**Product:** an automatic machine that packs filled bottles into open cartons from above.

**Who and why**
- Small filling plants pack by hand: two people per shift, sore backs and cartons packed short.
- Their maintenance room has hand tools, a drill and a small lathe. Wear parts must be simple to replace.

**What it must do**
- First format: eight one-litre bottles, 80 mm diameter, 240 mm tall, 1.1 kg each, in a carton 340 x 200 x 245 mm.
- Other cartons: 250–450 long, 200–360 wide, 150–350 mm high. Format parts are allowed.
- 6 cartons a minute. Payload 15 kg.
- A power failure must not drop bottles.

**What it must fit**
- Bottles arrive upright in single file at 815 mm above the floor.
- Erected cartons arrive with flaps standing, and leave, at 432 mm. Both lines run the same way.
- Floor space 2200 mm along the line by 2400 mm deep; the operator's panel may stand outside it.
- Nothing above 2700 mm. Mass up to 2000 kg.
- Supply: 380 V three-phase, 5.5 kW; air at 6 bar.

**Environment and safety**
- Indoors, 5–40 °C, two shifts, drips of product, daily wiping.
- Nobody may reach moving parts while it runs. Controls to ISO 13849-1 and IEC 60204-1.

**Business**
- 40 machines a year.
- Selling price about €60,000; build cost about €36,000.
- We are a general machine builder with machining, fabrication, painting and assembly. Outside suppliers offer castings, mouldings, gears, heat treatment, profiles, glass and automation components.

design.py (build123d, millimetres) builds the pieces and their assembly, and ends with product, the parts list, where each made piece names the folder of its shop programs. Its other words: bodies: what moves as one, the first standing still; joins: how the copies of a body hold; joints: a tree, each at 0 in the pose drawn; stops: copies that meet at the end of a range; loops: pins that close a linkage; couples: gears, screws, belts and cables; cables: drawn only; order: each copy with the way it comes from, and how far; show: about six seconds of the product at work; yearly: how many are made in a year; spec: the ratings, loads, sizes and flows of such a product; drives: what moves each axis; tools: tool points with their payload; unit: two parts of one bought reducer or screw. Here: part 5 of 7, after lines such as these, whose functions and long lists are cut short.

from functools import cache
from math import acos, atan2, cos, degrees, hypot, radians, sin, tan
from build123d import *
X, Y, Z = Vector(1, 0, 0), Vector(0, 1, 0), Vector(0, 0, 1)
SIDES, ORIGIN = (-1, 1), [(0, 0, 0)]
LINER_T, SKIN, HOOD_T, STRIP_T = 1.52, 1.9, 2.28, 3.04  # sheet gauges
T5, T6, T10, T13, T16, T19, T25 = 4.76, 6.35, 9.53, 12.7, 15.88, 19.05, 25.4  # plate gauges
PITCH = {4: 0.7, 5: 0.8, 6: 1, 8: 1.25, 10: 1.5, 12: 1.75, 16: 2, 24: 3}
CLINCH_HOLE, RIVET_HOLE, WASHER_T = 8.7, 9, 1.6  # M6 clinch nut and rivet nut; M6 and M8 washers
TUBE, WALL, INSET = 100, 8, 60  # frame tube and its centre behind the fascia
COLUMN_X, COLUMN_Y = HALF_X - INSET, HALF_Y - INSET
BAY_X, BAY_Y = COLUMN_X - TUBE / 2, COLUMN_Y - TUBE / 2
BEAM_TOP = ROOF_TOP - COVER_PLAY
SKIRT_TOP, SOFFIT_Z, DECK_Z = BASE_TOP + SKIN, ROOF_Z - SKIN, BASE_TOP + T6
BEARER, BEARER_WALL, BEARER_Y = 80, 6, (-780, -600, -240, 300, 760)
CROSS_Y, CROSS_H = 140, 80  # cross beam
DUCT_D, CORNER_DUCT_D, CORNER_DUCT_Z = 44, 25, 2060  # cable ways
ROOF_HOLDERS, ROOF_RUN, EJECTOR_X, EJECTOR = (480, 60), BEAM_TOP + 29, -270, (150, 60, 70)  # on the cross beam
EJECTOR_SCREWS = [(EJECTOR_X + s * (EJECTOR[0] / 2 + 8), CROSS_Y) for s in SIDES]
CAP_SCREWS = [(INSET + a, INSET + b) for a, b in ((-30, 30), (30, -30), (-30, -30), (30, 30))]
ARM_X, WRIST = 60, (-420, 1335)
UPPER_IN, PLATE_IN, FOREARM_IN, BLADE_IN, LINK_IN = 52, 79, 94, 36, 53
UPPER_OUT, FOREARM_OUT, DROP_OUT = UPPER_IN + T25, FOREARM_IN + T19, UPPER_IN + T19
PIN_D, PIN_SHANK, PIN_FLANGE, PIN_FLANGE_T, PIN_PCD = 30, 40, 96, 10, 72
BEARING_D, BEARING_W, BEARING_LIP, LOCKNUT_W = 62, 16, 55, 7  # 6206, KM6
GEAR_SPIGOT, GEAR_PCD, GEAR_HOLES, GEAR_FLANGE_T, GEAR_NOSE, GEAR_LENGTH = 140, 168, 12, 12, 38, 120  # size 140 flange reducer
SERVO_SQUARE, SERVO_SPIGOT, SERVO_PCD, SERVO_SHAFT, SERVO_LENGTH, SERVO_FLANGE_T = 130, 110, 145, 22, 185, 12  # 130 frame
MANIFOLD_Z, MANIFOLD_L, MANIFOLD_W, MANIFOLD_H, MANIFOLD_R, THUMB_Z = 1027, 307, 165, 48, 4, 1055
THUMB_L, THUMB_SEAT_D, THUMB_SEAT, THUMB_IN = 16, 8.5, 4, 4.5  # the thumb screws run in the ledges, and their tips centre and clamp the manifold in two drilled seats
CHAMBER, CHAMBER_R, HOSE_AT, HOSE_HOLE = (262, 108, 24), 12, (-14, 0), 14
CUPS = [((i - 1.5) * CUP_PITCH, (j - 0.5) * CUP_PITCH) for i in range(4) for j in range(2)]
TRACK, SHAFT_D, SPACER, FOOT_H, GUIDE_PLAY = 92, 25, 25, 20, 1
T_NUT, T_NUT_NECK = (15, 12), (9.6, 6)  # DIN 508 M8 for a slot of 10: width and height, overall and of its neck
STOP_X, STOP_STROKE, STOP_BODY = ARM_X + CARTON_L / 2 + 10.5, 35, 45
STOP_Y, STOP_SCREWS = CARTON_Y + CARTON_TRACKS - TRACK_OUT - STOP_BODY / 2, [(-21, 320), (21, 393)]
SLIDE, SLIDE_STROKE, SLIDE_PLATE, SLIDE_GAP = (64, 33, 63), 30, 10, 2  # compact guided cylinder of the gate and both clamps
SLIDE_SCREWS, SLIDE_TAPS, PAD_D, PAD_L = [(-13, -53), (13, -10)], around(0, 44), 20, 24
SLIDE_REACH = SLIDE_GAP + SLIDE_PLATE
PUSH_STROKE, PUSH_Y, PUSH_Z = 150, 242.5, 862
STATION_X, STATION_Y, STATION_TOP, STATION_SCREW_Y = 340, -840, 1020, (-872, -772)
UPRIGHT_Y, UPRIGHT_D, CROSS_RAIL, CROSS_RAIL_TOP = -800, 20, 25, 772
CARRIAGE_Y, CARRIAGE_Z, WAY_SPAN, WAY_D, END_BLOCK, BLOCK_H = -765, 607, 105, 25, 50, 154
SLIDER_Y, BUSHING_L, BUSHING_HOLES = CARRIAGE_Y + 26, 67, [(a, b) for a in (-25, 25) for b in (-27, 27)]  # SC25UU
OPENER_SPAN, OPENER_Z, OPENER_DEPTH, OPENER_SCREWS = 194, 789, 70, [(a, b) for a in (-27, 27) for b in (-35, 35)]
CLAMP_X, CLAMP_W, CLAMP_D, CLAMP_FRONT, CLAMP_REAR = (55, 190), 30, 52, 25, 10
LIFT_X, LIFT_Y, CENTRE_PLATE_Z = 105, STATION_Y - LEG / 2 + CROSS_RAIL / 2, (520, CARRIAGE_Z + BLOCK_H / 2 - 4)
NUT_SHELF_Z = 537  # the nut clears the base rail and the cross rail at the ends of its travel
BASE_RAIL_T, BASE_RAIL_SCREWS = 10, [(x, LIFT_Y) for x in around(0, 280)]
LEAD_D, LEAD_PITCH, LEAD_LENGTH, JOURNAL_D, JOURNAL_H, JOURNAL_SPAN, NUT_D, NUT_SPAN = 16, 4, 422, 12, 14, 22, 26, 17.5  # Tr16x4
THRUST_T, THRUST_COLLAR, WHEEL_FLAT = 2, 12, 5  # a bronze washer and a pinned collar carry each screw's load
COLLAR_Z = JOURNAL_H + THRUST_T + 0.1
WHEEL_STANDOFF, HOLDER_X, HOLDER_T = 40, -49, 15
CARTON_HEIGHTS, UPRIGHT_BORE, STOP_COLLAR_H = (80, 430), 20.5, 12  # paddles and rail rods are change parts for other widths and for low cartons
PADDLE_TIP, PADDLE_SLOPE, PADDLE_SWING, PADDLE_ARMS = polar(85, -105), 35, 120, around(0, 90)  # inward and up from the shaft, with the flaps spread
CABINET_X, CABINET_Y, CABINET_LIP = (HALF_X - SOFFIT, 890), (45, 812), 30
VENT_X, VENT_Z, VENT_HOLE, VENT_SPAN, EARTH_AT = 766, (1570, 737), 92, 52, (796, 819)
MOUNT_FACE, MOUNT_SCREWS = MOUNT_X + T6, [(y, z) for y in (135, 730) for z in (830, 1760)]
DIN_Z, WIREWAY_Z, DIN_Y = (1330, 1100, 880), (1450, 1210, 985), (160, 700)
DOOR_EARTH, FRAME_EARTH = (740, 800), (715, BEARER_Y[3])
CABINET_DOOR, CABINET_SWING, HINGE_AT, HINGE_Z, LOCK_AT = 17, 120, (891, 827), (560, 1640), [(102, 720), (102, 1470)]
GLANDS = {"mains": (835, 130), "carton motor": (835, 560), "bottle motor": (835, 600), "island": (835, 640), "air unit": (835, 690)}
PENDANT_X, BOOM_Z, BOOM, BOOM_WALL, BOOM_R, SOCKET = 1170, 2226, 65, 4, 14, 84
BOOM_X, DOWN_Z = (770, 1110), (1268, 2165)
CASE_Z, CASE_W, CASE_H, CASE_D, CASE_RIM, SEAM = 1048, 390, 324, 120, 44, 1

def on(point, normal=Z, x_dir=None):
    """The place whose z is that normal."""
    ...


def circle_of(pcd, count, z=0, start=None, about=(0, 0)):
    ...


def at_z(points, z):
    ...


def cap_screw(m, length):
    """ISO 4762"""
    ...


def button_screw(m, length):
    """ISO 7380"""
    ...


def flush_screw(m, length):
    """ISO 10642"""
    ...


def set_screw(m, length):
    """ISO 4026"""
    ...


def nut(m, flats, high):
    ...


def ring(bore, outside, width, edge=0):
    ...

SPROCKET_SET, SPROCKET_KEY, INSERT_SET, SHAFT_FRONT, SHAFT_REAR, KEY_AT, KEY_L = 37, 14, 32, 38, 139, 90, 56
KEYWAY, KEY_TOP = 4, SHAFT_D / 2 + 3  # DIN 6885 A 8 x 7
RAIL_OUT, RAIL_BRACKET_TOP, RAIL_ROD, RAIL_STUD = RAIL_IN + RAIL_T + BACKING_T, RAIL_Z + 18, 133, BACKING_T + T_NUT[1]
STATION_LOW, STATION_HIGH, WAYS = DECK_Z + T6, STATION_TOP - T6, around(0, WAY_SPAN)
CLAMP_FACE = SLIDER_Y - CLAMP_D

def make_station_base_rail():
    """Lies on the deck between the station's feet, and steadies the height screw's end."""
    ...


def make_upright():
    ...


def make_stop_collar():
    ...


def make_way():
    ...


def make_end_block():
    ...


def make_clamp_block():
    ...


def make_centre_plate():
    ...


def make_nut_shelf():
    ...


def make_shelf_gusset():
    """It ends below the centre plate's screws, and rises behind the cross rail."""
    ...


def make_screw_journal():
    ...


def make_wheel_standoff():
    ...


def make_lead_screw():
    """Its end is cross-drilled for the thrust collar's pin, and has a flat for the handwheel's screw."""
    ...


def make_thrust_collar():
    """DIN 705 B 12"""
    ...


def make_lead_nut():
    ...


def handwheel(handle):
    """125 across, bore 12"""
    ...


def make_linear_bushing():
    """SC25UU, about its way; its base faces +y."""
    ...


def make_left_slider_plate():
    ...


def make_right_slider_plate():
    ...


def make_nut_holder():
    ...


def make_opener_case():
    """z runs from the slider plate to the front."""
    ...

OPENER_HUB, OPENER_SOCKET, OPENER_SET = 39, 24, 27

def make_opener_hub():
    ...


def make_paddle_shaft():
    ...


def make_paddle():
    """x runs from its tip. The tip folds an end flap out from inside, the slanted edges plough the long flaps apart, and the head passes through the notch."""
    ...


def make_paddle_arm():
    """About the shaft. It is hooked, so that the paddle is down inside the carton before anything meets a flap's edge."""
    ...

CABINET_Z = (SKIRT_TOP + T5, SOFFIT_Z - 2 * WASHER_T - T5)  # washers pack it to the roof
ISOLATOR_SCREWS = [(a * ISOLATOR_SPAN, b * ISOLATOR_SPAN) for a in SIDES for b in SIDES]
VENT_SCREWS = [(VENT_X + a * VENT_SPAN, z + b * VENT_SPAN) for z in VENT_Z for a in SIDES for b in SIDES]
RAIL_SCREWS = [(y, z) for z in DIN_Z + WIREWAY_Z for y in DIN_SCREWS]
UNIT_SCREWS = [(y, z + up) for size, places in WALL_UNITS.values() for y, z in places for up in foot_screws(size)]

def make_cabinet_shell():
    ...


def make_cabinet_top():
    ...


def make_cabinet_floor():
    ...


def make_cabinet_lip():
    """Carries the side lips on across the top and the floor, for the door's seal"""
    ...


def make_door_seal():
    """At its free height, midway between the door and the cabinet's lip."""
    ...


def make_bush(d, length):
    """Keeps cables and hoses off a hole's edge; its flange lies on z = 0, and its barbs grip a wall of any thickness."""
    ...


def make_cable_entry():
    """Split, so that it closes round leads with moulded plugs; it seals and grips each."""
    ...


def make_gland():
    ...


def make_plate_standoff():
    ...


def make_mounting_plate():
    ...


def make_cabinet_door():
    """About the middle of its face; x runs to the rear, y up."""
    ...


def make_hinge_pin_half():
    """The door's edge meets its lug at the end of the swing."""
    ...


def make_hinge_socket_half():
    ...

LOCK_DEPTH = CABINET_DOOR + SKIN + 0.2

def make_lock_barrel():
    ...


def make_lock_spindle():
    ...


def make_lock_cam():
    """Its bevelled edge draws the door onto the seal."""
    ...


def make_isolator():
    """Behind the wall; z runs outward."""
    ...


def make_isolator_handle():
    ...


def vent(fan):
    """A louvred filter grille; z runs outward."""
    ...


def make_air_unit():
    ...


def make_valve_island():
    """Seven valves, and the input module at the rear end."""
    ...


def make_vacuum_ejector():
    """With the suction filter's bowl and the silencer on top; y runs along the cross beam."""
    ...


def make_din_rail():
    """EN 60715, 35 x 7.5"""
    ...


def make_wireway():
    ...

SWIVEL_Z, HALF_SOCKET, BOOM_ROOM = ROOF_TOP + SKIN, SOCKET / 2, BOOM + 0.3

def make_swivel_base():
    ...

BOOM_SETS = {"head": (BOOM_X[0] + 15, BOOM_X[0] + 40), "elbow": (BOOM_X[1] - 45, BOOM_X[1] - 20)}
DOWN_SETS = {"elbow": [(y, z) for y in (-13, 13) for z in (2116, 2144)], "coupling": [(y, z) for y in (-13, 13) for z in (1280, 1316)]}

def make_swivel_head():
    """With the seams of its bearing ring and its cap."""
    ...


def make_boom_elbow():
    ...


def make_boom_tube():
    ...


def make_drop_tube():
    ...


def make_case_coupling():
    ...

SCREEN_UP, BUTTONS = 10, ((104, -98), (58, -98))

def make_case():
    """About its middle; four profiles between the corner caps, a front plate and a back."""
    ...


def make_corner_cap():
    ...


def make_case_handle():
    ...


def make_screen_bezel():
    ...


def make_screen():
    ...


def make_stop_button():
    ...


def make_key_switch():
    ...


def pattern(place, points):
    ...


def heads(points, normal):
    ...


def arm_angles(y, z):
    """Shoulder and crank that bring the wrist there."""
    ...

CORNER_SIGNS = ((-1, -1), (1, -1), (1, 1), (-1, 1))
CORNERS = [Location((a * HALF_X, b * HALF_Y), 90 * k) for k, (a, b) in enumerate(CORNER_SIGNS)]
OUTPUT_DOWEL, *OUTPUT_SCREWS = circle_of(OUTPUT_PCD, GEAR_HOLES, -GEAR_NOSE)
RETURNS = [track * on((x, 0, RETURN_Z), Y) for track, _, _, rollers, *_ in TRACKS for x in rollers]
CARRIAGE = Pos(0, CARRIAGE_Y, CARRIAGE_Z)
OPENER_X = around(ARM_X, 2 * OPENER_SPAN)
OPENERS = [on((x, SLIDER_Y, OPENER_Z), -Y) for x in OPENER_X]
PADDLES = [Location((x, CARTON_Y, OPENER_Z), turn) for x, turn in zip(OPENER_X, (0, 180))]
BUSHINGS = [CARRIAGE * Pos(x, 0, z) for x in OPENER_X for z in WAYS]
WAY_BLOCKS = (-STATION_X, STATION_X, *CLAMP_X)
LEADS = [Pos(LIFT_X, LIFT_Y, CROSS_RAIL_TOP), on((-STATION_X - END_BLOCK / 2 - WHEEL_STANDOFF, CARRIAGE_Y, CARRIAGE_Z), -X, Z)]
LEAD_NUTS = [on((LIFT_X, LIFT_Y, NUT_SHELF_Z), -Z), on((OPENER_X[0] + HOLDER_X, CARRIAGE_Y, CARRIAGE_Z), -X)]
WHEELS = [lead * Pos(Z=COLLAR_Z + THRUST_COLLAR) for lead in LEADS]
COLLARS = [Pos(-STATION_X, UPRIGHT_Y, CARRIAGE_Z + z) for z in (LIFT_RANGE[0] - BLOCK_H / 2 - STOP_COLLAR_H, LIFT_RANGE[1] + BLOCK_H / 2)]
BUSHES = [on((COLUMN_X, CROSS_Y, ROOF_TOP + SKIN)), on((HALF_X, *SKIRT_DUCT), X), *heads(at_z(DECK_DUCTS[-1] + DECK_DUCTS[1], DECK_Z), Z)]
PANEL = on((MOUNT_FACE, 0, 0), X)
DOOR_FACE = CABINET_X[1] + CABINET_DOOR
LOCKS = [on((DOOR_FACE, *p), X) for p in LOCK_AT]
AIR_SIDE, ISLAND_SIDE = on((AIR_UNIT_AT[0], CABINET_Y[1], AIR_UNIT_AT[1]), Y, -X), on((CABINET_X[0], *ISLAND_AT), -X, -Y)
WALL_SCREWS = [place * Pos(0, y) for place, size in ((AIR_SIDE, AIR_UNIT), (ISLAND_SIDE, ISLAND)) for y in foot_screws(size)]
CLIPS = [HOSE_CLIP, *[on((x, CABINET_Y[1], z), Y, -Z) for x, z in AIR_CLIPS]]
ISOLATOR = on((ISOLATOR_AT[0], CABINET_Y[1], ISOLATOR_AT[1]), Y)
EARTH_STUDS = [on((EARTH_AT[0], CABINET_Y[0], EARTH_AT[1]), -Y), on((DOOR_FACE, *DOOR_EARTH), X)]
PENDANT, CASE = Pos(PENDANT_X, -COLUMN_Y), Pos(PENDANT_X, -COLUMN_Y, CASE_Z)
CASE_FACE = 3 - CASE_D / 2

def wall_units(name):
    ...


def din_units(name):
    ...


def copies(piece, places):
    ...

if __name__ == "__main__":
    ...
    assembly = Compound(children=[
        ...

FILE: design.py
        make_station_base_rail(),  # Station base rail-1
        *copies(button_screw(6, 20), heads(at_z(BASE_RAIL_SCREWS, DECK_Z + BASE_RAIL_T), Z)),  # Base rail screw
        *copies(make_upright(), [Pos(s * STATION_X, UPRIGHT_Y) for s in SIDES]),  # Upright
        *copies(flush_screw(6, 20), [on((s * STATION_X, UPRIGHT_Y, z), way) for z, way in ((DECK_Z, -Z), (STATION_TOP, Z)) for s in SIDES]),  # Upright screw
        *copies(make_stop_collar(), COLLARS),  # Stop collar
        *copies(set_screw(6, 8), [c * on((0, UPRIGHT_D / 2 + 8, STOP_COLLAR_H / 2), Y) for c in COLLARS]),  # Collar screw
        *copies(make_way(), [CARRIAGE * Pos(Z=z) for z in WAYS]),  # Way
        *copies(make_end_block(), [CARRIAGE * Pos(x) for x in WAY_BLOCKS[:2]]),  # End block
        *copies(make_clamp_block(), [CARRIAGE * Pos(x) for x in CLAMP_X]),  # Clamp block
        *copies(set_screw(6, 12), [CARRIAGE * on((x, 0, s * ((WAY_SPAN + WAY_D) / 2 + 12)), Z * s) for s in SIDES for x in WAY_BLOCKS]),  # Way screw
        make_centre_plate(),  # Centre plate-1
        Pos(LIFT_X, LIFT_Y, NUT_SHELF_Z) * make_nut_shelf(),  # Nut shelf-1
        *copies(make_shelf_gusset(), [Pos(LIFT_X + s * 38, CLAMP_FACE - T6, NUT_SHELF_Z + T10) for s in SIDES]),  # Shelf gusset
        *copies(button_screw(6, 20), heads([(x, CLAMP_FACE - T6, CARRIAGE_Z + s * CLAMP_FRONT) for x in CLAMP_X for s in SIDES], -Y)),  # Centre plate screw
        *copies(make_lead_screw(), LEADS),  # Lead screw
        *copies(make_lead_nut(), LEAD_NUTS),  # Lead nut
        *copies(cap_screw(5, 16), [p * Pos(s * NUT_SPAN, 0, 8) for p in LEAD_NUTS for s in SIDES]),  # Lead nut screw
        *copies(make_screw_journal(), LEADS),  # Screw journal
        *copies(ring(JOURNAL_D + 0.2, 24, THRUST_T), [lead * Pos(Z=JOURNAL_H) for lead in LEADS]),  # Thrust washer
        *copies(make_thrust_collar(), [lead * Pos(Z=COLLAR_Z) for lead in LEADS]),  # Thrust collar
        *copies(ring(2.4, 4, 22), [lead * on((0, -11, COLLAR_Z + THRUST_COLLAR / 2), Y) for lead in LEADS]),  # Collar pin
        LEADS[1] * Pos(Z=-WHEEL_STANDOFF) * make_wheel_standoff(),  # Wheel standoff-1
        *copies(cap_screw(6, 30), [LEADS[0] * Pos(s * JOURNAL_SPAN, 0, JOURNAL_H) for s in SIDES]),  # Journal screw
        *copies(cap_screw(6, 65), [LEADS[1] * Pos(s * JOURNAL_SPAN, 0, JOURNAL_H) for s in SIDES]),  # Standoff screw
        WHEELS[0] * handwheel(True),  # Height handwheel-1
        WHEELS[1] * handwheel(False),  # Length handwheel-1
        *copies(set_screw(6, 8), [w * on((0, -WHEEL_FLAT - 8, 7), -Y) for w in WHEELS]),  # Handwheel screw
        *copies(make_linear_bushing(), BUSHINGS),  # Linear bushing
        *copies(cap_screw(6, 50), [b * on((x, SLIDER_Y - CARRIAGE_Y - 42, z), -Y) for b in BUSHINGS for x, z in BUSHING_HOLES]),  # Bushing screw
        Pos(OPENER_X[0], SLIDER_Y) * make_left_slider_plate(),  # Left slider plate-1
        Pos(OPENER_X[1], SLIDER_Y) * make_right_slider_plate(),  # Right slider plate-1
        CARRIAGE * Pos(OPENER_X[0] + HOLDER_X) * make_nut_holder(),  # Nut holder-1
        *copies(cap_screw(6, 25), heads([(x, SLIDER_Y + T13, CARRIAGE_Z + s * z) for x, z in ((OPENER_X[0] + HOLDER_X + HOLDER_T / 2, 20), (CLAMP_X[1], CLAMP_REAR)) for s in SIDES], Y)),  # Slider screw
        *copies(make_opener_case(), OPENERS),  # Opener case
        *copies(make_opener_hub(), OPENERS),  # Opener hub
        *copies(cap_screw(6, 80), [p for o in OPENERS for p in pattern(o, at_z(OPENER_SCREWS, OPENER_DEPTH))]),  # Opener screw
        *copies(make_paddle_shaft(), [Pos(x, 0, OPENER_Z) for x in OPENER_X]),  # Paddle shaft
        *copies(make_paddle_arm(), [p * Pos(0, y) for p in PADDLES for y in PADDLE_ARMS]),  # Paddle arm
        *copies(make_paddle(), [p * Location((PADDLE_TIP[0], 0, PADDLE_TIP[1]), (0, -PADDLE_SLOPE, 0)) for p in PADDLES]),  # Paddle
        *copies(set_screw(6, 8), [o * on((0, 16, -OPENER_SET), Y) for o in OPENERS]),  # Paddle screw

        make_cabinet_shell(),  # Cabinet shell-1
        Pos(Z=CABINET_Z[1]) * make_cabinet_top(),  # Cabinet top-1
        Pos(Z=SKIRT_TOP) * make_cabinet_floor(),  # Cabinet floor-1
        *copies(make_cabinet_lip(), [Pos(Z=z) for z in (CABINET_Z[0], CABINET_Z[1] - CABINET_LIP)]),  # Cabinet lip
        *copies(button_screw(6, 20), [on((COLUMN_X, y, z), way) for z, way in zip(CABINET_Z, (Z, -Z)) for y in BEARER_Y[3:]]),  # Cabinet screw
        *copies(ring(6.4, 12, WASHER_T), [Pos(COLUMN_X, y, SOFFIT_Z - k * WASHER_T) for k in (2, 1) for y in BEARER_Y[3:]]),  # Packing washer
        *copies(make_gland(), heads(at_z(GLANDS.values(), SKIRT_TOP), -Z)),  # Gland
        on((COLUMN_X, CROSS_Y, CABINET_Z[1]), -Z) * make_cable_entry(),  # Cable entry-1
        *copies(make_bush(DUCT_D, 15), BUSHES),  # Duct bush
        on((COLUMN_X, -BAY_Y - WALL, CORNER_DUCT_Z), -Y) * make_bush(CORNER_DUCT_D, 15),  # Column bush-1
        *copies(button_screw(6, 20), EARTH_STUDS),  # Earth stud
        *copies(nut(6, 10, 5.2), [p * on((0, 0, -SKIN - z), -Z) for p in EARTH_STUDS for z in (0, 6.2)]),  # Earth nut
        *copies(ring(6.4, 12, 1), [p * on((0, 0, -SKIN - 5.2), -Z) for p in EARTH_STUDS] + [Pos(*FRAME_EARTH, CABINET_Z[0])]),  # Earth lug
        Pos(*FRAME_EARTH, CABINET_Z[0] + 1) * button_screw(6, 16),  # Frame earth screw-1
        ISOLATOR * Pos(Z=-SKIN) * make_isolator(),  # Isolator-1
        ISOLATOR * make_isolator_handle(),  # Isolator handle-1
        *copies(button_screw(4, 16), pattern(ISOLATOR, at_z(ISOLATOR_SCREWS, 6))),  # Isolator screw
        *copies(make_plate_standoff(), heads([(CABINET_X[0] + SKIN, y, z) for y, z in MOUNT_SCREWS], X)),  # Plate standoff
        PANEL * Pos(Z=-T6) * make_mounting_plate(),  # Mounting plate-1
        *copies(button_screw(8, 20), pattern(PANEL, MOUNT_SCREWS)),  # Mounting plate screw
        on((VENT_X, CABINET_Y[0], VENT_Z[0]), -Y) * vent(False),  # Exit filter-1
        on((VENT_X, CABINET_Y[0], VENT_Z[1]), -Y) * vent(True),  # Filter fan-1
        *copies(button_screw(4, 16), heads([(x, CABINET_Y[0] - 7, z) for x, z in VENT_SCREWS], -Y)),  # Vent screw
        *copies(nut(4, 7, 3.2), heads([(x, CABINET_Y[0] + SKIN, z) for x, z in VENT_SCREWS], Y)),  # Vent nut
        *wall_units("Servo drive"),  # Servo drive
        *wall_units("Inverter"),  # Inverter
        *wall_units("Mains filter"),  # Mains filter
        AIR_SIDE * make_air_unit(),  # Air unit-1
        ISLAND_SIDE * make_valve_island(),  # Valve island-1
        *copies(button_screw(5, 12), [p * Pos(Z=3) for p in WALL_SCREWS]),  # Wall screw
        *copies(nut(5, 8, 4.7), [p * on((0, 0, -SKIN), -Z) for p in WALL_SCREWS]),  # Wall nut
        *copies(nut(6, 10, 5.2), [p * on((0, 0, -SKIN), -Z) for p in CLIPS[1:]]),  # Clip nut
        Location((EJECTOR_X, CROSS_Y, BEAM_TOP), 90) * make_vacuum_ejector(),  # Vacuum ejector-1
        *copies(button_screw(5, 12), heads(at_z(EJECTOR_SCREWS, BEAM_TOP + 3), Z)),  # Ejector screw
        *copies(make_din_rail(), [PANEL * Pos(0, z) for z in DIN_Z]),  # DIN rail
        *copies(make_wireway(), [PANEL * Pos(0, z) for z in WIREWAY_Z]),  # Wireway
        *copies(button_screw(5, 10), pattern(PANEL, at_z(UNIT_SCREWS, 3) + at_z(RAIL_SCREWS[:6], 1) + at_z(RAIL_SCREWS[6:], 2))),  # Panel screw
        *din_units("Motion controller"),  # Motion controller
        *din_units("Safety relay"),  # Safety relay
        *din_units("Power supply"),  # Power supply
        *din_units("Servo breaker"),  # Servo breaker
        *din_units("Breaker"),  # Breaker
        *din_units("Contactor"),  # Contactor
        *din_units("Terminal strip"),  # Terminal strip
        on((DOOR_FACE, sum(CABINET_Y) / 2, sum(CABINET_Z) / 2), X) * make_cabinet_door(),  # Cabinet door-1
        make_door_seal(),  # Door seal-1
        *copies(make_hinge_pin_half(), [Pos(*HINGE_AT, z) for z in HINGE_Z]),  # Hinge pin half
        *copies(make_hinge_socket_half(), [Pos(*HINGE_AT, z) for z in HINGE_Z]),  # Hinge socket half
        *copies(make_lock_barrel(), LOCKS),  # Lock barrel
        *copies(make_lock_spindle(), LOCKS),  # Lock spindle
        *copies(nut(22, 27, 5), [p * Pos(Z=-SKIN - 5) for p in LOCKS]),  # Barrel nut
        *copies(make_lock_cam(), [p * Pos(Z=-LOCK_DEPTH) for p in LOCKS]),  # Lock cam
        *copies(button_screw(6, 12), [p * on((0, 0, -LOCK_DEPTH - 4), -Z) for p in LOCKS]),  # Lock cam screw

        Pos(COLUMN_X, -COLUMN_Y, SWIVEL_Z) * make_swivel_base(),  # Swivel base-1
        *copies(cap_screw(8, 20), pattern(CORNERS[1], at_z(CAP_SCREWS, SWIVEL_Z + 7))),  # Swivel screw
        Pos(COLUMN_X, -COLUMN_Y) * make_swivel_head(),  # Swivel head-1
        on((COLUMN_X, 55 - COLUMN_Y, SWIVEL_Z + 32), Y) * set_screw(6, 25),  # Swivel set screw-1
        Pos(BOOM_X[0], -COLUMN_Y, BOOM_Z) * make_boom_tube(),  # Boom tube-1
        PENDANT * make_boom_elbow(),  # Boom elbow-1
        PENDANT * Pos(Z=DOWN_Z[0]) * make_drop_tube(),  # Drop tube-1
        *copies(set_screw(6, 8), heads([(x, -COLUMN_Y, BOOM_Z - BOOM / 2 - 8) for xs in BOOM_SETS.values() for x in xs], -Z) + [PENDANT * on((-BOOM / 2 - 8, y, z), -X) for places in DOWN_SETS.values() for y, z in places]),  # Boom screw
        PENDANT * make_case_coupling(),  # Case coupling-1
        CASE * make_case(),  # Pendant case-1
        *copies(make_corner_cap(), [CASE * Location((a * (CASE_W / 2 - CASE_RIM), 0, b * (CASE_H / 2 - CASE_RIM)), (0, 180 - 90 * k, 0)) for k, (a, b) in enumerate(CORNER_SIGNS)]),  # Corner cap
        *copies(make_case_handle(), [CASE * Location((s * CASE_W / 2, 0, 0), (0, 90 - 90 * s, 0)) for s in SIDES]),  # Case handle
        CASE * Pos(0, CASE_FACE, SCREEN_UP) * make_screen_bezel(),  # Screen bezel-1
        CASE * Pos(0, CASE_FACE, SCREEN_UP) * make_screen(),  # Screen-1
        CASE * on((BUTTONS[0][0], CASE_FACE, BUTTONS[0][1]), -Y) * make_stop_button(),  # Stop button-1
        CASE * on((BUTTONS[1][0], CASE_FACE, BUTTONS[1][1]), -Y) * make_key_switch(),  # Key switch-1
    ])


# ---------------------------------------------------------------- product
def listed(text):
    """Copies by name and number: "Crank, Rod 2, Rod end 3-4"."""
    names = []
    for item in text.split(", "):
        name, _, numbers = item.rpartition(" ")
        name, numbers = (name, numbers) if numbers[0].isdigit() else (item, "1")
        first, _, last = numbers.partition("-")
        names += [item] if item[0] == "@" else [f"{name}-{k}" for k in range(int(first), int(last or first) + 1)]
    return names


def made(material, finish, names, threads=()):
    return {name: {"folder": name.lower().replace(" ", "_"), "material": material, "finish": finish, **({"threads": threads} if threads else {})} for name in names.split(", ")}


def standard(size, names, finish="stainless steel"):
    return {name: {"bought": size, "finish": finish} for name in names.split(", ")}


def unit(what, material, finish, parts, **more):
    """parts: the grams of each, or its grams and threads."""
    entries = {name: value if isinstance(value, tuple) else (value, None) for name, value in parts.items()}
    return {name: {"bought": what, "material": material, "finish": finish, "grams": grams, **({"threads": threads} if threads else {}), **more} for name, (grams, threads) in entries.items()}


def xyz(point):
    return [round(v, 3) for v in Vector(point)]


def thread(d, points, along, length, pitch=None, male=False):
    return [{"male": male, "d": d, "pitch": pitch or PITCH[d], "from": xyz(p), "to": xyz(Vector(p) + along * length)} for p in points]


def joined(kind, *pairs):
    """Copy by copy where both lists are as long; else each of the second to the first."""
    out = []
    for a, b in pairs:
        a, b = listed(a), listed(b)
        out += [[a[k * len(a) // len(b)], name, kind] for k, name in enumerate(b)]
    return out


def hinge(name, fixed, moves, at, axis=X, **more):
    return {"name": name, "type": "hinge", "on": fixed, "moves": moves, "at": xyz(at), "axis": xyz(axis), **more}


def slide(name, fixed, moves, at, axis, span, **more):
    return {**hinge(name, fixed, moves, at, axis, **more), "type": "slide", "range": [round(v, 2) for v in span]}


def stops(joint, span, *pairs):
    return [{"joint": joint, "at": round(v, 2), "between": listed(pair)} for v, pair in zip(span, pairs)]


def put(names, way=None, travel=None, *further):
    """From that side; further moves lead on out of the machine."""
    if further:
        return {"put": listed(names), "path": [xyz(Vector(way).normalized() * travel), *map(xyz, further)]}
    return {"put": listed(names), **({"from": xyz(Vector(way).normalized()), "travel": travel} if way else {})}


def each(names, *way):
    return [put(name.replace("-", " "), *way) for name in listed(names)]


def group(name, *steps):
    return {"group": name, "steps": list(steps)}


def both(name, count, way, travel):
    """The first half of the copies from the side opposite to way, the second from way."""
    return [put(f"{name} 1-{count // 2}", -way, travel), put(f"{name} {count // 2 + 1}-{count}", way, travel)]


def run(r, *corners):
    """A cable's places and directions along straights that are joined by bends of that radius."""
    points = [Vector(p) for p in corners]
    ways = [(b - a).normalized() for a, b in zip(points, points[1:])]
    bends = [place for p, a, b in zip(points[1:], ways, ways[1:]) for reach in [r * tan(radians(a.get_angle(b)) / 2)] for place in ((p - a * reach, a), (p + b * reach, b))]
    return [("frame", p, way) for p, way in ((points[0], ways[0]), *bends, (points[-1], ways[-1]))]


def cable(d, finish, *corners, further=()):
    return {"d": d, "finish": finish, "through": [[body, xyz(p), xyz(Vector(way).normalized())] for body, p, way in (*run(3.3 * d, *corners), *further)]}


def carried(body, places):
    return [(body, p, way) for _, p, way in places]


def arm_move(y, z, seconds, **more):
    return {"move": {**arm_angles(y, z), **{name.replace("_", " "): v for name, v in more.items()}}, "seconds": seconds, "steady": True}


BLUE, WHITE, YELLOW, DARK, BLACK = "#2c37c0 paint", "#f4f5f7 paint", "#a8a428 paint", "#45484a paint", "#1c1c1e plastic"
STAINLESS, ALLOY, STEEL, PALE = "stainless steel", "aluminium", "steel", "#dde1e8 paint"
S235, S355, C45, DC01, V2A, AL6061 = "mild steel S235", "structural steel S355", "steel C45", "steel DC01", "stainless steel 304", "aluminium 6061-T6"
REDUCER = "planetary reducer 100:1, size 140, flange output, 520 N m"
SERVO = "AC servo motor 400 V 1.5 kW 7.2 N m, with 24 V brake of 8 N m and absolute encoder"
WORM_DRIVE = "worm gear motor 400 V 0.37 kW 30:1, hollow shaft 25"
FLANGE_UNIT = "flange bearing UCFLPL205, plastic housing for M10 bolts, stainless insert"
SCREW_SET = "lead screw Tr16x4 with machined end and bronze flange nut"
PENDANT_SET = "pendant enclosure 390 x 324 with coupling, handles, 10 inch touch screen 24 V, stop button and key switch"
SLIDE_UNIT = "compact guided pneumatic cylinder, bore 16, stroke 30, with flow controls and two reed switches 24 V"
GLASS_DOOR = "toughened glass door 10 mm with two patch fittings"

PIECES = {
    **made(S235, WHITE, "Column, Foot plate, Column cap, Gusset, Base end beam, Base side beam, Bearer, Front roof beam, Rear roof beam, Left roof beam, Right roof beam, Cross beam, Drive beam, Right drive beam"),
    **made(DC01, BLUE, "Post cover, Post lid, Pendant post lid, Post sole"),
    **made(DC01, WHITE, "End fascia, Left fascia, Right fascia, End skirt, Left skirt, Right skirt"),
    **made(V2A, STAINLESS, "Post liner, Front deck, Rear deck, Pane bracket, Door bar, Bar standoff"),
    **made(S355, YELLOW, "Upper arm plate, Left forearm plate, Right forearm plate, Left drop bar, Right drop bar, Crank, Zero flag"),

    **made(C45, YELLOW, "Drive hub, Shoulder spacer, Shoulder stub, Upper arm tie, Forearm tie, Elbow drum, Elbow cap, Wrist cap"),
    **made(C45, YELLOW, "Elbow pin", thread(PIN_D, [(0, 0, FOREARM_OUT + BEARING_W - UPPER_IN)], Z, 9.5, 1.5, True)),
    **made(C45, YELLOW, "Wrist pin", thread(PIN_D, [(0, 0, FOREARM_OUT - UPPER_IN)], Z, 9.5, 1.5, True)),
    **made(C45, "blackened steel", "Long spacer, Short spacer, Bearing retainer, Rod sleeve, Top sleeve, Elbow link sleeve, Wrist link sleeve"),
    **made(S355, DARK, "Elbow plate, Lower link, Wrist bracket, Levelling bracket, Bracket foot"),
    **made(C45, DARK, "Rod"),
    **made(S235, YELLOW, "Hood, Ledge, Wrist foot"),
    **made(AL6061, YELLOW, "Manifold", thread(12, at_z(CUPS, 0), Z, MANIFOLD_H - CHAMBER[2], 1)),
    **made(AL6061, ALLOY, "Cup stem", thread(12, [(0, 0, 2)], Z, 12, 1, True)),
    **made(AL6061, ALLOY, "Head plate, Manifold lid, Rail bracket, Track spacer, Track foot, End block, Clamp block, Wheel standoff, Left slider plate, Right slider plate, Nut holder, Front stop, End stop, Lane divider, Screw journal"),
    **made(V2A, STAINLESS, "Carton side plate, Bottle side plate, Idler axle, Carton drive shaft, Bottle drive shaft, Rail backing, Carton eye post, Counter post, Guide post, Guide rod, Splice plate, "
                           "Table foot, Table leg, Table beam, Table rail, Grouping plate, Pusher shelf, Pusher plate, Carton bed, Bottle bed, Return axle, Gate, Carton clamp shelf, Bottle clamp shelf"),
    **made(V2A, STAINLESS, "Rail rod", thread(8, [(0, 0, -RAIL_STUD)], Z, RAIL_STUD - 3, male=True)),
    **made("HDPE", "#17703c plastic", "Guide rail"),
    **made("HDPE", "white plastic", "Carton wear strip, Bottle wear strip"),
    **made("acetal (POM)", "white plastic", "Idler, Return roller"),
    **made(V2A, STAINLESS, "Station foot, Station post, Station top, Station rail, Station base rail, Upright, Stop collar, Centre plate, Nut shelf, Shelf gusset, Paddle shaft, Paddle arm, Paddle"),
    **made("hardened shaft steel", STEEL, "Way"),
    **made(V2A, STAINLESS, "Cabinet shell, Cabinet top, Cabinet floor, Cabinet lip, Cabinet door, Plate standoff"),
    **made("aluminium 5052-H32", ALLOY, "Mounting plate"),
    **made("aluminium 6063-T6", PALE, "Boom tube, Drop tube"),

    **standard("ISO7380 M4x16", "Vent screw, Isolator screw"), **standard("ISO7380 M5x10", "Panel screw, Gate screw"), **standard("ISO7380 M5x12", "Door switch screw, Wall screw, Ejector screw"),
    **standard("ISO7380 M5x12", "Hood screw", YELLOW), **standard("ISO7380 M6x25", "Divider screw"),
    **standard("ISO7380 M6x10", "Skirt screw, Liner screw, Splice screw"), **standard("ISO7380 M6x12", "Door pivot screw, Anchor screw, Lock cam screw, Hose clip screw"),
    **standard("ISO7380 M6x16", "Fascia screw, Deck screw, Pane bracket screw, Post screw, Stop screw, Shelf screw, Frame earth screw"),
    **standard("ISO7380 M6x20", "Pane screw, Cabinet screw, Base rail screw, Centre plate screw, Rail bracket screw, Grouping plate screw, Earth stud"),
    **standard("ISO7380 M6x30", "Forearm tie screw", YELLOW), **standard("ISO7380 M6x35", "Upper tie screw", YELLOW),
    **standard("ISO7380 M6x40", "Front stop screw"), **standard("ISO7380 M8x12", "Lid screw"),
    **standard("ISO7380 M8x20", "Track screw, Mounting plate screw"), **standard("ISO7380 M8x30", "Wrist bracket screw, Bar screw"),
    **standard("ISO4762 M5x16", "Manifold screw, Lead nut screw"), **standard("ISO4762 M6x16", "Rail clamp screw"), **standard("ISO4762 M6x25", "Slider screw"), **standard("ISO4762 M6x30", "Journal screw"),
    **standard("ISO4762 M5x40", "Slide screw"), **standard("ISO4762 M6x65", "Standoff screw"),
    **standard("ISO4762 M6x50", "Bushing screw"), **standard("ISO4762 M6x55", "End stop screw, Pusher cylinder screw"), **standard("ISO4762 M6x80", "Opener screw"),
    # Blackened screws are class 12.9. These, and all others on the arm and the head, are set with thread locker, which no join names
    **standard("ISO4762 M6x25", "Reducer screw", "blackened steel"), **standard("ISO4762 M8x20", "Swivel screw", "blackened steel"),
    **standard("ISO4762 M8x25", "Servo screw, Bracket screw", "blackened steel"), **standard("ISO4762 M8x45", "Hub screw", "blackened steel"), **standard("ISO4762 M8x35", "Crank screw", "blackened steel"),
    **standard("ISO4762 M10x180", "Shoulder bolt", "blackened steel"),
    **{f"{name} pivot screw": {"bought": f"ISO4762 M12x{length}", "finish": "blackened steel"} for name, length in (("Crank", 50), ("Tail", 50), ("Fixed", 45), ("Top", 90), ("Rear", 40), ("Wrist", 35))},
    **standard("ISO10642 M5x20", "Wrist foot screw", YELLOW), **standard("ISO10642 M5x45", "Elbow cap screw", YELLOW), **standard("ISO10642 M6x16", "Pusher plate screw, Wear strip screw"), **standard("ISO10642 M6x20", "Upright screw"),
    **standard("ISO10642 M6x30", "Track foot screw, Bed screw"), **standard("ISO10642 M8x30", "Drop bar screw"), **standard("ISO10642 M4x10", "Retainer screw"),
    **standard("ISO4017 M8x25", "Wrist cap bolt", YELLOW), **standard("ISO4017 M8x30", "Elbow pin bolt", YELLOW), **standard("ISO4017 M8x40", "Wrist pin bolt", YELLOW),
    **standard("ISO4017 M8x25", "Sole bolt"), **standard("ISO4017 M10x35", "Flange bolt"), **standard("ISO4017 M10x30", "Gearmotor bolt"),
    **standard("ISO4026 M6x8", "Insert screw, Collar screw, Handwheel screw, Paddle screw, Boom screw"), **standard("ISO4026 M6x10", "Sprocket screw"), **standard("ISO4026 M6x12", "Way screw"), **standard("ISO4026 M6x25", "Swivel set screw"),
    **standard("ISO7040 M8", "Wrist pin nut", YELLOW), **standard("ISO4032 M5", "Wall nut"), **standard("ISO4035 M24", "Foot nut"), **standard("ISO4035 M20x1.5", "Rod nut", "zinc steel"),
    **standard("ISO4032 M4", "Vent nut"), **standard("ISO4032 M6", "Earth nut, Pane bracket nut, Clip nut"), **standard("ISO7040 M10", "Flange nut"), **standard("CLINCH M6", "Clinch nut", "zinc steel"),
    **standard("ISO7089 M6", "Packing washer"), **standard("ISO7089 M12", "Pivot washer", "zinc steel"),
    **standard("ISO2338 10x30", "Tie dowel", YELLOW), **standard("ISO2338 10x32", "Wrist bracket dowel", STEEL), **standard("ISO2338 6x24", "Drop bar dowel", STEEL),
    **standard("BEARING 6004", "Link bearing inner, Link bearing outer", STEEL),

    **unit("hardened diamond locating pin, head 6 x 22, press shank 8 p6 x 17", STEEL, STEEL, {"Output dowel": 9.2}),
    **unit("hardened diamond locating pin, head 8 x 10, press shank 10 p6 x 10", STEEL, STEEL, {"Wrist bracket diamond pin": 8.1, "Drop bar diamond pin": 8.1}),
    **unit("hardened diamond locating pin, head 12 x 36, press shank 14 p6 x 14", STEEL, STEEL, {"Shoulder dowel": 33}),
    **unit("levelling foot M24, pad 125", STAINLESS, STAINLESS, {"Levelling foot": (1500, thread(24, [(0, 0, 40)], Z, 90, male=True))}),
    **unit("toughened glass pane 8 mm, 1628 x 612", "glass", "clear", {"Left pane": 19900}),
    **unit("toughened glass pane 8 mm, 856 x 612", "glass", "clear", {"Right pane": 10400}),
    **unit(GLASS_DOOR, "glass", "clear", {"Door glass": 41900}),
    **unit(GLASS_DOOR, STAINLESS, STAINLESS, {"Door patch": 700}),
    **unit("glue-in end cap for tube 32 x 2", STAINLESS, STAINLESS, {"Bar plug": 22}),
    **unit("door pivot 14 with stop lug and shims, for doors to 60 kg", STAINLESS, STAINLESS, {"Door pivot": 90}),
    **unit("coded safety switch 24 V, two channels, with a magnetic latch of 30 N", "PBT", "#c9ccd0 plastic", {"Door switch": 70}),
    **unit("coded magnet for the safety switch", "PBT", "#c9ccd0 plastic", {"Door magnet": 20}),
    **unit("polyurethane door stop on a steel plate", "polyurethane", "#c9ccd0 plastic", {"Door stop": 110}),
    **unit("glass button M6 with sleeve", "PA6", "#c9ccd0 plastic", {"Pane button": 2}), **unit("glass pad 24 x 6.4", "PA6", "#c9ccd0 plastic", {"Pane pad": 1}),
    **unit("glass button M8 with sleeve", "PA6", "#c9ccd0 plastic", {"Bar button": 2}), **unit("glass pad 24 x 8.4", "PA6", "#c9ccd0 plastic", {"Bar pad": 1}),
    **unit("blind rivet nut M6 with a flush head", STAINLESS, STAINLESS, {"Rivet nut": (4, thread(6, ORIGIN, Z, 14))}),  # its upset isn't drawn
    **unit("ring terminal M6", "copper", "chrome", {"Earth lug": 0.7}),
    **unit("shim washers 6.4 x 18, stacked to suit", STAINLESS, STAINLESS, {"Fascia shim": 5}), **unit("shim washers 8.4 x 16, stacked to suit", STAINLESS, STAINLESS, {"Sole shim": 3}),
    **unit("shim ring DIN 988 50 x 62 x 1", STEEL, STEEL, {"Wrist shim": 8}),
    **unit("stop pin 40 x 40 with polyurethane jacket and M16 stud", STEEL, BLACK, {"Axis buffer": (260, thread(16, ORIGIN, -Z, 14, male=True))}),
    **unit(REDUCER, STEEL, "#2a2c30 paint", {"Reducer case": (8600, thread(8, circle_of(SERVO_PCD, 4, GEAR_LENGTH), -Z, 18))}),
    **unit(REDUCER, STEEL, STEEL, {"Reducer output": (5100, thread(8, OUTPUT_SCREWS, Z, 18)), "Reducer input": 640}),
    **unit(SERVO, STEEL, "#1c1c1e paint", {"Servo stator": 7900}),
    **unit(SERVO, STEEL, STEEL, {"Servo rotor": 2500}),
    **unit("inductive proximity switch M18, 24 V PNP", "brass", "chrome", {"Zero switch": (70, thread(18, ORIGIN, Z, 66, 1, True))}),
    **unit("diffuse photocell M18, 24 V PNP", "brass", "chrome", {"Photocell": (70, thread(18, ORIGIN, Z, 66, 1, True))}),
    **unit("sensor nut M18 x 1", "brass", "chrome", {"Sensor nut": (8, thread(18, ORIGIN, Z, 4, 1))}),
    **unit("ball bearing 6206-2RS, 30 x 62 x 16", STEEL, STEEL, {"Bearing inner": 70, "Bearing outer": 130}),
    **unit("sealed spherical roller bearing BS2-2206-2RS, 30 x 62 x 25", STEEL, STEEL, {"Roller bearing inner": 110, "Roller bearing outer": 230}),
    **unit("sealed crossed roller bearing CRBH3010, 30 x 55 x 10", STEEL, STEEL, {"Thin bearing inner": 30, "Thin bearing outer": 90}),
    **unit("self-locking bearing locknut KM6, M30 x 1.5", STEEL, STEEL, {"Locknut": (43, thread(PIN_D, ORIGIN, Z, LOCKNUT_W, 1.5))}),
    **unit("rod end with spherical plain bearing, bore 20, M20 x 1.5", STEEL, "zinc steel", {"Rod end": (270, thread(20, [(28, 0, 0)], X, 50, 1.5, True)), "Rod end ball": 75}),
    **unit("circlip DIN 471 30 x 1.5", "spring steel", "blackened steel", {"Circlip": 4}, flexible=True),
    **unit("O-ring 238 x 3, NBR 70", "rubber NBR", "black rubber", {"Manifold seal": 7}),
    **unit("screw-in cable holder M6", "PA6", BLACK, {"Cable holder": (14, thread(6, ORIGIN, -Z, 12, male=True))}),
    **unit("hose clip 10", "PA6", BLACK, {"Hose clip": 2}),
    **unit("push-in hose fitting 10, M12 x 1.5 with O-ring", "brass", "chrome", {"Hose fitting": (25, thread(12, ORIGIN, -Z, 7, 1.5, True))}),
    **unit("knurled thumb screw DIN 464 M8 x 16", STEEL, STEEL, {"Thumb screw": (58, thread(8, ORIGIN, -Z, THUMB_L, male=True))}),
    **unit("self-closing vacuum flow valve, screw-in M12 x 1", ALLOY, ALLOY, {"Flow valve": (6, thread(12, ORIGIN, -Z, 8, 1, True))}),
    **unit("bellows suction cup 53, 2.5 folds, with centring bell", "silicone", "#e8281e rubber", {"Suction cup": 28}),
    **unit("filled one litre bottle with cap", "HDPE", "white plastic", {"Bottle": 1080}, prop=True),
    **unit("filled one litre bottle with cap", "PP", "#2430c8 plastic", {"Bottle cap": 8}, prop=True),
    **unit("corrugated carton 340 x 200 x 245", "card", "#5a3c22 paint", {"Carton": 330}, prop=True),
    **unit("acetal slat chain 820, 82.5 wide, pitch 38.1, 106 links", "acetal (POM)", "#b98f78 plastic", {"Carton chain": 3390}),
    **unit("acetal slat chain 820, 82.5 wide, pitch 38.1, 72 links", "acetal (POM)", "#b98f78 plastic", {"Bottle chain": 2300}),
    **unit("spring pin ISO 8752 4 x 18", STAINLESS, STAINLESS, {"Rail pin": 1.1}), **unit("spring pin ISO 8752 4 x 22", STAINLESS, STAINLESS, {"Collar pin": 1.4}),
    **unit("spring pin ISO 8752 4 x 26", STAINLESS, STAINLESS, {"Rail anchor pin": 1.6}), **unit("T-slot nut DIN 508 M8, slot 10", STAINLESS, STAINLESS, {"Rail nut": (13, thread(8, ORIGIN, Z, T_NUT[1]))}),
    **unit("set collar DIN 705 B 12", STAINLESS, STAINLESS, {"Thrust collar": 24}), **unit("thrust washer 12 x 24 x 2, oil-filled bronze", "bronze", "brass", {"Thrust washer": 5}),
    **unit("parallel key DIN 6885 A 8 x 7 x 56", STEEL, STEEL, {"Key": 24}),
    **unit("parallel key DIN 6885 A 6 x 6 x 36", STEEL, STEEL, {"Motor key": 10}),
    **unit("slat chain sprocket 820, 19 teeth, with guide rings, bore 25 with keyway 8", "PA6", BLACK, {"Sprocket": (720, thread(6, [(0, KEY_TOP + 0.3, SPROCKET_SET)], Y, 9.2))}),
    **unit(FLANGE_UNIT, "PBT", "white plastic", {"Flange bearing": 130}),
    **unit(FLANGE_UNIT, STAINLESS, STAINLESS, {"Bearing insert": (190, thread(6, [(0, SHAFT_D / 2, INSERT_SET)], Y, 7.5))}),
    **unit(WORM_DRIVE, ALLOY, "#b9bec6 paint", {"Gearmotor": 8800, "Gearmotor output": 1400}),
    **unit("pneumatic stopper cylinder, bore 32, stroke 35, with two reed switches 24 V", ALLOY, ALLOY, {"Stop cylinder": (560, thread(6, [(x, STOP_BODY / 2, z) for x, z in STOP_SCREWS], -Y, 12)), "Stop rod": 260}),
    **unit("guided pneumatic cylinder, bore 32, stroke 150, with flow controls and two reed switches 24 V", ALLOY, ALLOY, {"Pusher cylinder": 2000, "Pusher rods": (1300, thread(6, [(ARM_X + s * 20, PUSH_Y + T6, PUSH_Z) for s in SIDES], Y, 14))}),
    **unit(SLIDE_UNIT, ALLOY, ALLOY, {"Slide cylinder": 300, "Slide rods": (150, thread(5, [(x, SLIDE[1] / 2, SLIDE_REACH) for x in SLIDE_TAPS], -Z, 9))}),
    **unit("domed rubber buffer 20 x 24 with M5 stud", "rubber NBR", "black rubber", {"Clamp pad": (12, thread(5, ORIGIN, -Z, 8, male=True))}),
    **unit(SCREW_SET, STEEL, STEEL, {"Lead screw": 610}),
    **unit(SCREW_SET, "bronze", "brass", {"Lead nut": 150}),
    **unit("handwheel 125 with revolving handle, bore 12", "bakelite", BLACK, {"Height handwheel": (230, thread(6, [(0, -JOURNAL_D / 2, 7)], -Y, 9))}),
    **unit("handwheel 125, bore 12", "bakelite", BLACK, {"Length handwheel": (190, thread(6, [(0, -JOURNAL_D / 2, 7)], -Y, 9))}),
    **unit("linear ball bushing block SC25UU", ALLOY, ALLOY, {"Linear bushing": 600}),
    **unit("pneumatic rotary vane actuator, stops set to 120 degrees, 2.7 N m, with two position switches 24 V", ALLOY, ALLOY, {"Opener case": 950, "Opener hub": (550, thread(6, [(0, 8, -OPENER_SET)], Y, 7))}),
    **unit("cable gland M20 x 1.5", "PA6", "#8a8d90 plastic", {"Gland": (12, thread(20, ORIGIN, -Z, 9, 1.5, True))}),
    **unit("push-in cable bush 44", "TPE", BLACK, {"Duct bush": 5}), **unit("push-in cable bush 25", "TPE", BLACK, {"Column bush": 3}),
    **unit("split cable entry 44 for eleven leads, IP54", "TPE", BLACK, {"Cable entry": 14}),
    **unit("self-adhesive hollow door seal 14 x 17, EPDM", "rubber EPDM", "black rubber", {"Door seal": 420}),
    **unit("push-in cable bush 14 x 27", "TPE", BLACK, {"Hose bush": 2}),
    **unit("push-in cable bush 14 x 42", "TPE", BLACK, {"Tie bush": 3}),
    **unit("exit filter 120", "ABS", "#c9ccd0 plastic", {"Exit filter": 90}),
    **unit("filter fan 120, 24 V 6 W", "ABS", "#c9ccd0 plastic", {"Filter fan": 340}),
    **unit("servo drive 400 V 1.5 kW, 5.4 A, 14 A peak, with braking resistor and safe torque off", "ABS", "#34373b plastic", {"Servo drive": 2600}),
    **unit("inverter 400 V 0.4 kW 1.5 A, with motor protection and safe torque off", "ABS", "#34373b plastic", {"Inverter": 1300}),
    **unit("mains filter 3 x 400 V 16 A", STEEL, "zinc steel", {"Mains filter": 1100}),
    **unit("air filter regulator G1/2 with lock-out valve, dump valve 24 V and pressure switch", ALLOY, ALLOY, {"Air unit": 900}),
    **unit("valve island IP65 with bus node, seven 5/2 solenoid valves 24 V 1 W, silencers and 24 inputs", ALLOY, ALLOY, {"Valve island": 2100}),
    **unit("multi-stage vacuum ejector with bistable valve 24 V, check valve, blow-off, vacuum switch, suction filter and silencer", "PA6", BLACK, {"Vacuum ejector": 750}),
    **unit("DIN rail 35 x 7.5, 540 long", STEEL, "zinc steel", {"DIN rail": 180}),
    **unit("slotted wireway 40 x 60, 540 long", "PVC", "#8a8d90 plastic", {"Wireway": 190}),
    **{name: {"bought": what, "material": "PC", "finish": finish, "grams": grams} for name, what, finish, grams in (
        ("Motion controller", "motion controller 24 V 15 W, 16 inputs, 16 outputs", "#34373b plastic", 600), ("Safety relay", "two-channel safety controller 24 V, four input pairs, instant and delayed outputs", "#d8c020 plastic", 300),
        ("Power supply", "switching power supply 400 V to 24 V 10 A", "#b9bec6 plastic", 1000),
        ("Servo breaker", "circuit breaker 3 x 400 V C16", "#e6e7e8 plastic", 350),
        ("Breaker", "circuit breaker 3 x 400 V C10", "#e6e7e8 plastic", 350), ("Contactor", "contactor 3 x 400 V 18 A, coil 24 V", "#8a8d90 plastic", 400),
        ("Terminal strip", "terminal blocks 2.5 mm2 with earth terminals and 4 A fuses for the 24 V branches, 80 ways", "#8a8d90 plastic", 700))},
    **unit("main switch 3 x 400 V 25 A, four-hole wall mounting", "PC", "#c9ccd0 plastic", {"Isolator": (200, thread(4, at_z(ISOLATOR_SCREWS, 0), -Z, 10))}),
    **unit("padlockable handle for the main switch", "PC", "#e0301e plastic", {"Isolator handle": 70}),
    **unit("weld-on lift-off hinge 100 with stop lug", STAINLESS, STAINLESS, {"Hinge pin half": 120, "Hinge socket half": 75}),
    **unit("quarter-turn cabinet lock with a key in its wing knob", "zinc", "chrome", {"Lock barrel": (45, thread(22, ORIGIN, -Z, 20, 1.5, True)), "Lock spindle": (55, thread(6, [(0, 0, -LOCK_DEPTH - 3.5)], Z, 14))}),
    **unit("nut M22 x 1.5 for the lock's barrel", STEEL, "zinc steel", {"Barrel nut": (10, thread(22, ORIGIN, Z, 5, 1.5))}),
    **unit("bevelled cam 33 for the quarter-turn lock", STEEL, "zinc steel", {"Lock cam": 16}),
    **unit("pendant arm swivel base for 65 tube", ALLOY, PALE, {"Swivel base": 450, "Swivel head": (3200, thread(6, [(x - COLUMN_X, 0, BOOM_Z - BOOM / 2) for x in BOOM_SETS["head"]], -Z, 13) + thread(6, [(0, 30, SWIVEL_Z + 32)], Y, 28))}),
    **unit("pendant arm elbow for 65 tube", ALLOY, PALE, {"Boom elbow": (2000, thread(6, [(x - PENDANT_X, 0, BOOM_Z - BOOM / 2) for x in BOOM_SETS["elbow"]], -Z, 9.5) + thread(6, [(-BOOM / 2, y, z) for y, z in DOWN_SETS["elbow"]], -X, 9.5))}),
    **unit(PENDANT_SET, ALLOY, PALE, {"Case coupling": (1300, thread(6, [(-BOOM / 2, y, z) for y, z in DOWN_SETS["coupling"]], -X, 9.5)), "Pendant case": 4800, "Case handle": 380}),
    **unit(PENDANT_SET, "PA6", "#555a66 plastic", {"Corner cap": 110}),
    **unit(PENDANT_SET, "ABS", BLACK, {"Screen bezel": 1000}),
    **unit(PENDANT_SET, "glass", "#2f3a40 plastic", {"Screen": 100}),
    **unit(PENDANT_SET, "PA6", "#e0301e plastic", {"Stop button": 60}),
    **unit(PENDANT_SET, "PA6", "#3048b0 plastic", {"Key switch": 60}),
}

BODIES = {
    "frame": "Column 1-4",
    "upper arm": "Reducer output 1, Drive hub, Zero flag, Hub screw 1-11, Output dowel 1, Shoulder dowel 1-2, Tie dowel 1-2, Shoulder spacer, Shoulder stub, Shoulder bolt 1-6, Upper arm plate 1-2, Upper arm tie, Upper tie screw 1-8, "
                 "Elbow pin 1-2, Elbow pin bolt 1-8, Bearing inner 1-4, Roller bearing inner, Circlip, Locknut 1-2, Long spacer, Short spacer, Thin bearing inner, Tie bush 1, Hose clip, Hose clip screw",
    "crank": "Reducer output 2, Crank, Crank screw 1-11, Output dowel 2, Roller bearing outer, Rod sleeve 1, Rod end ball 1, Pivot washer 1, Crank pivot screw",
    "left rotor": "Servo rotor 1, Motor key 1, Reducer input 1",
    "right rotor": "Servo rotor 2, Motor key 2, Reducer input 2",
    "forearm": "Left forearm plate, Right forearm plate, Forearm tie, Forearm tie screw 1-8, Elbow drum 1-2, Elbow cap 1-2, Elbow cap screw 1-12, Bearing outer 1-6, Wrist cap 1-2, "
               "Wrist cap bolt 1-8, Wrist shim, Tie dowel 3-4, Tie bush 2, Rod sleeve 2, Rod end ball 2, Pivot washer 2, Tail pivot screw",
    "drive rod": "Rod 1, Rod end 1-2, Rod nut 1-2",
    "levelling rod": "Rod 2, Rod end 3-4, Rod nut 3-4",
    "elbow plate": "Elbow plate, Thin bearing outer, Bearing retainer, Retainer screw 1-6, Top sleeve, Rod end ball 4, Pivot washer 4-5, Top pivot screw, Elbow link sleeve, Link bearing inner 1, Rear pivot screw",
    "lower link": "Lower link, Link bearing outer 1-2",
    "head": "Wrist pin 1-2, Wrist pin bolt 1-8, Wrist pin nut 1-8, Bearing inner 5-6, Locknut 3-4, Left drop bar, Right drop bar, Wrist bracket, Wrist bracket screw 1-2, Wrist link sleeve, "
            "Link bearing inner 2, Pivot washer 6, Wrist pivot screw, Head plate, Drop bar screw 1-4, Hood, Hood screw 1-4, Wrist foot, Wrist foot screw 1-2, Ledge 1-2, Manifold, Manifold seal, Manifold lid, Manifold screw 1-8, "
            "Wrist bracket dowel, Wrist bracket diamond pin, Drop bar dowel 1-2, Drop bar diamond pin 1-2, Hose fitting, Hose bush, Thumb screw 1-2, Flow valve 1-8, Cup stem 1-8, Suction cup 1-8",
    "bottles": "Bottle 1-8, Bottle cap 1-8",
    "carton": "Carton",
    "carton shaft": "Carton drive shaft, Key 1-3, Sprocket 1-2, Sprocket screw 1-2, Bearing insert 1, Insert screw 1, Gearmotor output 1",
    "bottle shaft": "Bottle drive shaft, Key 4-5, Sprocket 3, Sprocket screw 3, Bearing insert 2, Insert screw 2, Gearmotor output 2",
    "front idler": "Idler 1", "rear idler": "Idler 2", "bottle idler": "Idler 3",
    **{f"return roller {k}": f"Return roller {k}" for k in range(1, len(RETURNS) + 1)},
    "stop rod": "Stop rod",
    "gate": "Slide rods 1, Gate, Gate screw 1-2", "bottle clamp": "Slide rods 2, Clamp pad 1-2", "carton clamp": "Slide rods 3, Clamp pad 3-4",
    "pusher": "Pusher rods, Pusher plate, Pusher plate screw 1-2",
    "carriage": "Way 1-2, End block 1-2, Clamp block 1-2, Way screw 1-8, Centre plate, Nut shelf, Shelf gusset 1-2, Centre plate screw 1-4, Lead nut 1, Lead nut screw 1-2, Screw journal 2, Thrust washer 2, Wheel standoff, "
                "Standoff screw 1-2, Linear bushing 3-4, Bushing screw 9-16, Right slider plate, Slider screw 3-4, Opener case 2, Opener screw 5-8",
    "slider": "Linear bushing 1-2, Bushing screw 1-8, Left slider plate, Nut holder, Slider screw 1-2, Lead nut 2, Lead nut screw 3-4, Opener case 1, Opener screw 1-4",
    "height screw": "Lead screw 1, Thrust collar 1, Collar pin 1, Height handwheel, Handwheel screw 1",
    "length screw": "Lead screw 2, Thrust collar 2, Collar pin 2, Length handwheel, Handwheel screw 2",
    "left paddle": "Opener hub 1, Paddle shaft 1, Paddle arm 1-2, Paddle 1, Paddle screw 1",
    "right paddle": "Opener hub 2, Paddle shaft 2, Paddle arm 3-4, Paddle 2, Paddle screw 2",
    "front rail": "Guide rail 1, Rail backing 1, Rail rod 1-4, Rail nut 1-4, Rail anchor pin 1, Rail pin 1-4",
    "rear rail": "Guide rail 2, Rail backing 2, Rail rod 5-8, Rail nut 5-8, Rail anchor pin 2, Rail pin 5-8, Carton eye post 1-2, Photocell 1, Photocell 3, Sensor nut 5-6, Sensor nut 9-10, Carton clamp shelf, Slide cylinder 3, Slide screw 5-6",
    "pendant arm": "Swivel head, Swivel set screw, Boom tube, Boom elbow, Drop tube, Boom screw 1-12, Case coupling",
    "pendant": "Pendant case, Corner cap 1-4, Case handle 1-2, Screen bezel, Screen, Stop button, Key switch",
    "front door": "Door glass 1, Door patch 1-2, Door bar 1, Bar plug 1-2, Bar standoff 1-2, Bar pad 1-2, Bar button 1-2, Bar screw 1-2, Door magnet 1",
    "rear door": "Door glass 2, Door patch 3-4, Door bar 2, Bar plug 3-4, Bar standoff 3-4, Bar pad 3-4, Bar button 3-4, Bar screw 3-4, Door magnet 2",
    "cabinet door": "Cabinet door, Door seal, Hinge socket half 1-2, Lock barrel 1-2, Barrel nut 1-2, Earth stud 2, Earth nut 3-4, Earth lug 2",
    "lock": "Lock spindle 1, Lock cam 1, Lock cam screw 1", "upper lock": "Lock spindle 2, Lock cam 2, Lock cam screw 2",
}

JOINS = [
    *joined("weld", ("Column 1-4", "Foot plate 1-4"), ("Column 1-4", "Column cap 1-4"), ("Foot plate 1-4", "Gusset 1-4"), ("Base end beam 1-2", "Gusset 1-4"), ("Base end beam 1-2", "Column 1-4"),
            ("Base side beam 1-2", "Column 4, Column 1-3"), ("Base side beam 1", "Bearer 1-5"), ("Base side beam 2", "Bearer 1-5"), ("Front roof beam", "Column 1-2, Drive beam, Right drive beam"),
            ("Rear roof beam", "Column 3-4"), ("Left roof beam", "Column 1, Column 4"), ("Right roof beam", "Column 2-3"), ("Cross beam", "Left roof beam, Right roof beam, Drive beam, Right drive beam"),
            ("Post cover 1-4", "Post lid 1, Pendant post lid, Post lid 2-3"), ("Post cover 1-4", "Post sole 1-4"), ("Rail backing 2", "Carton eye post 1-2, Carton clamp shelf"), ("Door bar 1-2", "Bar standoff 1-4"), ("Bracket foot", "Levelling bracket"),
            ("Table leg 1-4", "Table foot 1-4"), ("Table beam 1-2", "Table leg 1-4"), ("Table rail 1", "Table beam 1-2"), ("Table rail 2", "Table leg 2, Table leg 4"),
            ("Hood", "Ledge 1-2"), ("Guide rod 1", "Guide post 1-2"), ("Guide rod 2", "Guide post 1-2"), ("Guide rod 3", "Guide post 3-4"), ("Guide rod 4", "Guide post 3-4"),
            ("Station post 1-2", "Station foot 1-2"), ("Station post 1-2", "Station top 1-2"), ("Station rail", "Station post 1-2"),
            ("Centre plate", "Nut shelf, Shelf gusset 1-2"), ("Nut shelf", "Shelf gusset 1-2"), ("Paddle shaft 1-2", "Paddle arm 1-4"), ("Paddle 1-2", "Paddle arm 1-4"),
            ("Cabinet shell", "Cabinet top, Cabinet floor, Cabinet lip 1-2, Plate standoff 1-4, Hinge pin half 1-2"), ("Cabinet floor, Cabinet top", "Cabinet lip 1-2"), ("Cabinet door", "Hinge socket half 1-2")),
    *joined("press", ("Elbow pin 1-2", "Bearing inner 1-4"), ("Wrist pin 1-2", "Bearing inner 5-6"), ("Shoulder stub", "Roller bearing inner"),
            ("Lower link", "Link bearing outer 1-2"), ("Cup stem 1-8", "Suction cup 1-8"), ("Cabinet top", "Cable entry"), ("Right roof beam", "Duct bush 1"), ("Right skirt", "Duct bush 2"),
            ("Front deck", "Duct bush 3"), ("Rear deck", "Duct bush 4-5"), ("Column 2", "Column bush"), ("Head plate", "Hose bush"), ("Upper arm tie, Forearm tie", "Tie bush 1-2"), ("Post cover 1-4", "Clinch nut 1-16"),
            ("Rail rod 1-8", "Rail pin 1-8"), ("Lead screw 1-2", "Collar pin 1-2"), ("Reducer output 1-2", "Output dowel 1-2"), ("Shoulder spacer", "Shoulder dowel 1-2"),
            ("Upper arm tie, Forearm tie", "Tie dowel 1-4"), ("Right drop bar", "Wrist bracket dowel, Wrist bracket diamond pin"), ("Head plate", "Drop bar dowel 1-2"),
            ("Left drop bar, Right drop bar", "Drop bar diamond pin 1-2"), ("Rail backing 1-2", "Rail anchor pin 1-2"), ("Guide rail 1-2", "Rail anchor pin 1-2")),
    *joined("crimp", ("Table beam 1-2", "Rivet nut 1-4"), ("Table rail 1", "Rivet nut 5-6")),
    *joined("snap", ("Shoulder stub", "Circlip"), ("DIN rail 1", "Motion controller, Safety relay, Power supply"), ("DIN rail 2", "Servo breaker, Breaker 1-2, Contactor"), ("DIN rail 3", "Terminal strip")),
    *joined("glue", ("Door glass 1-2", "Door magnet 1-2"), ("Door bar 1-2", "Bar plug 1-4"), ("Cabinet door", "Door seal"), ("Manifold", "Cup stem 1-8")),  # the stems: thread sealant
]
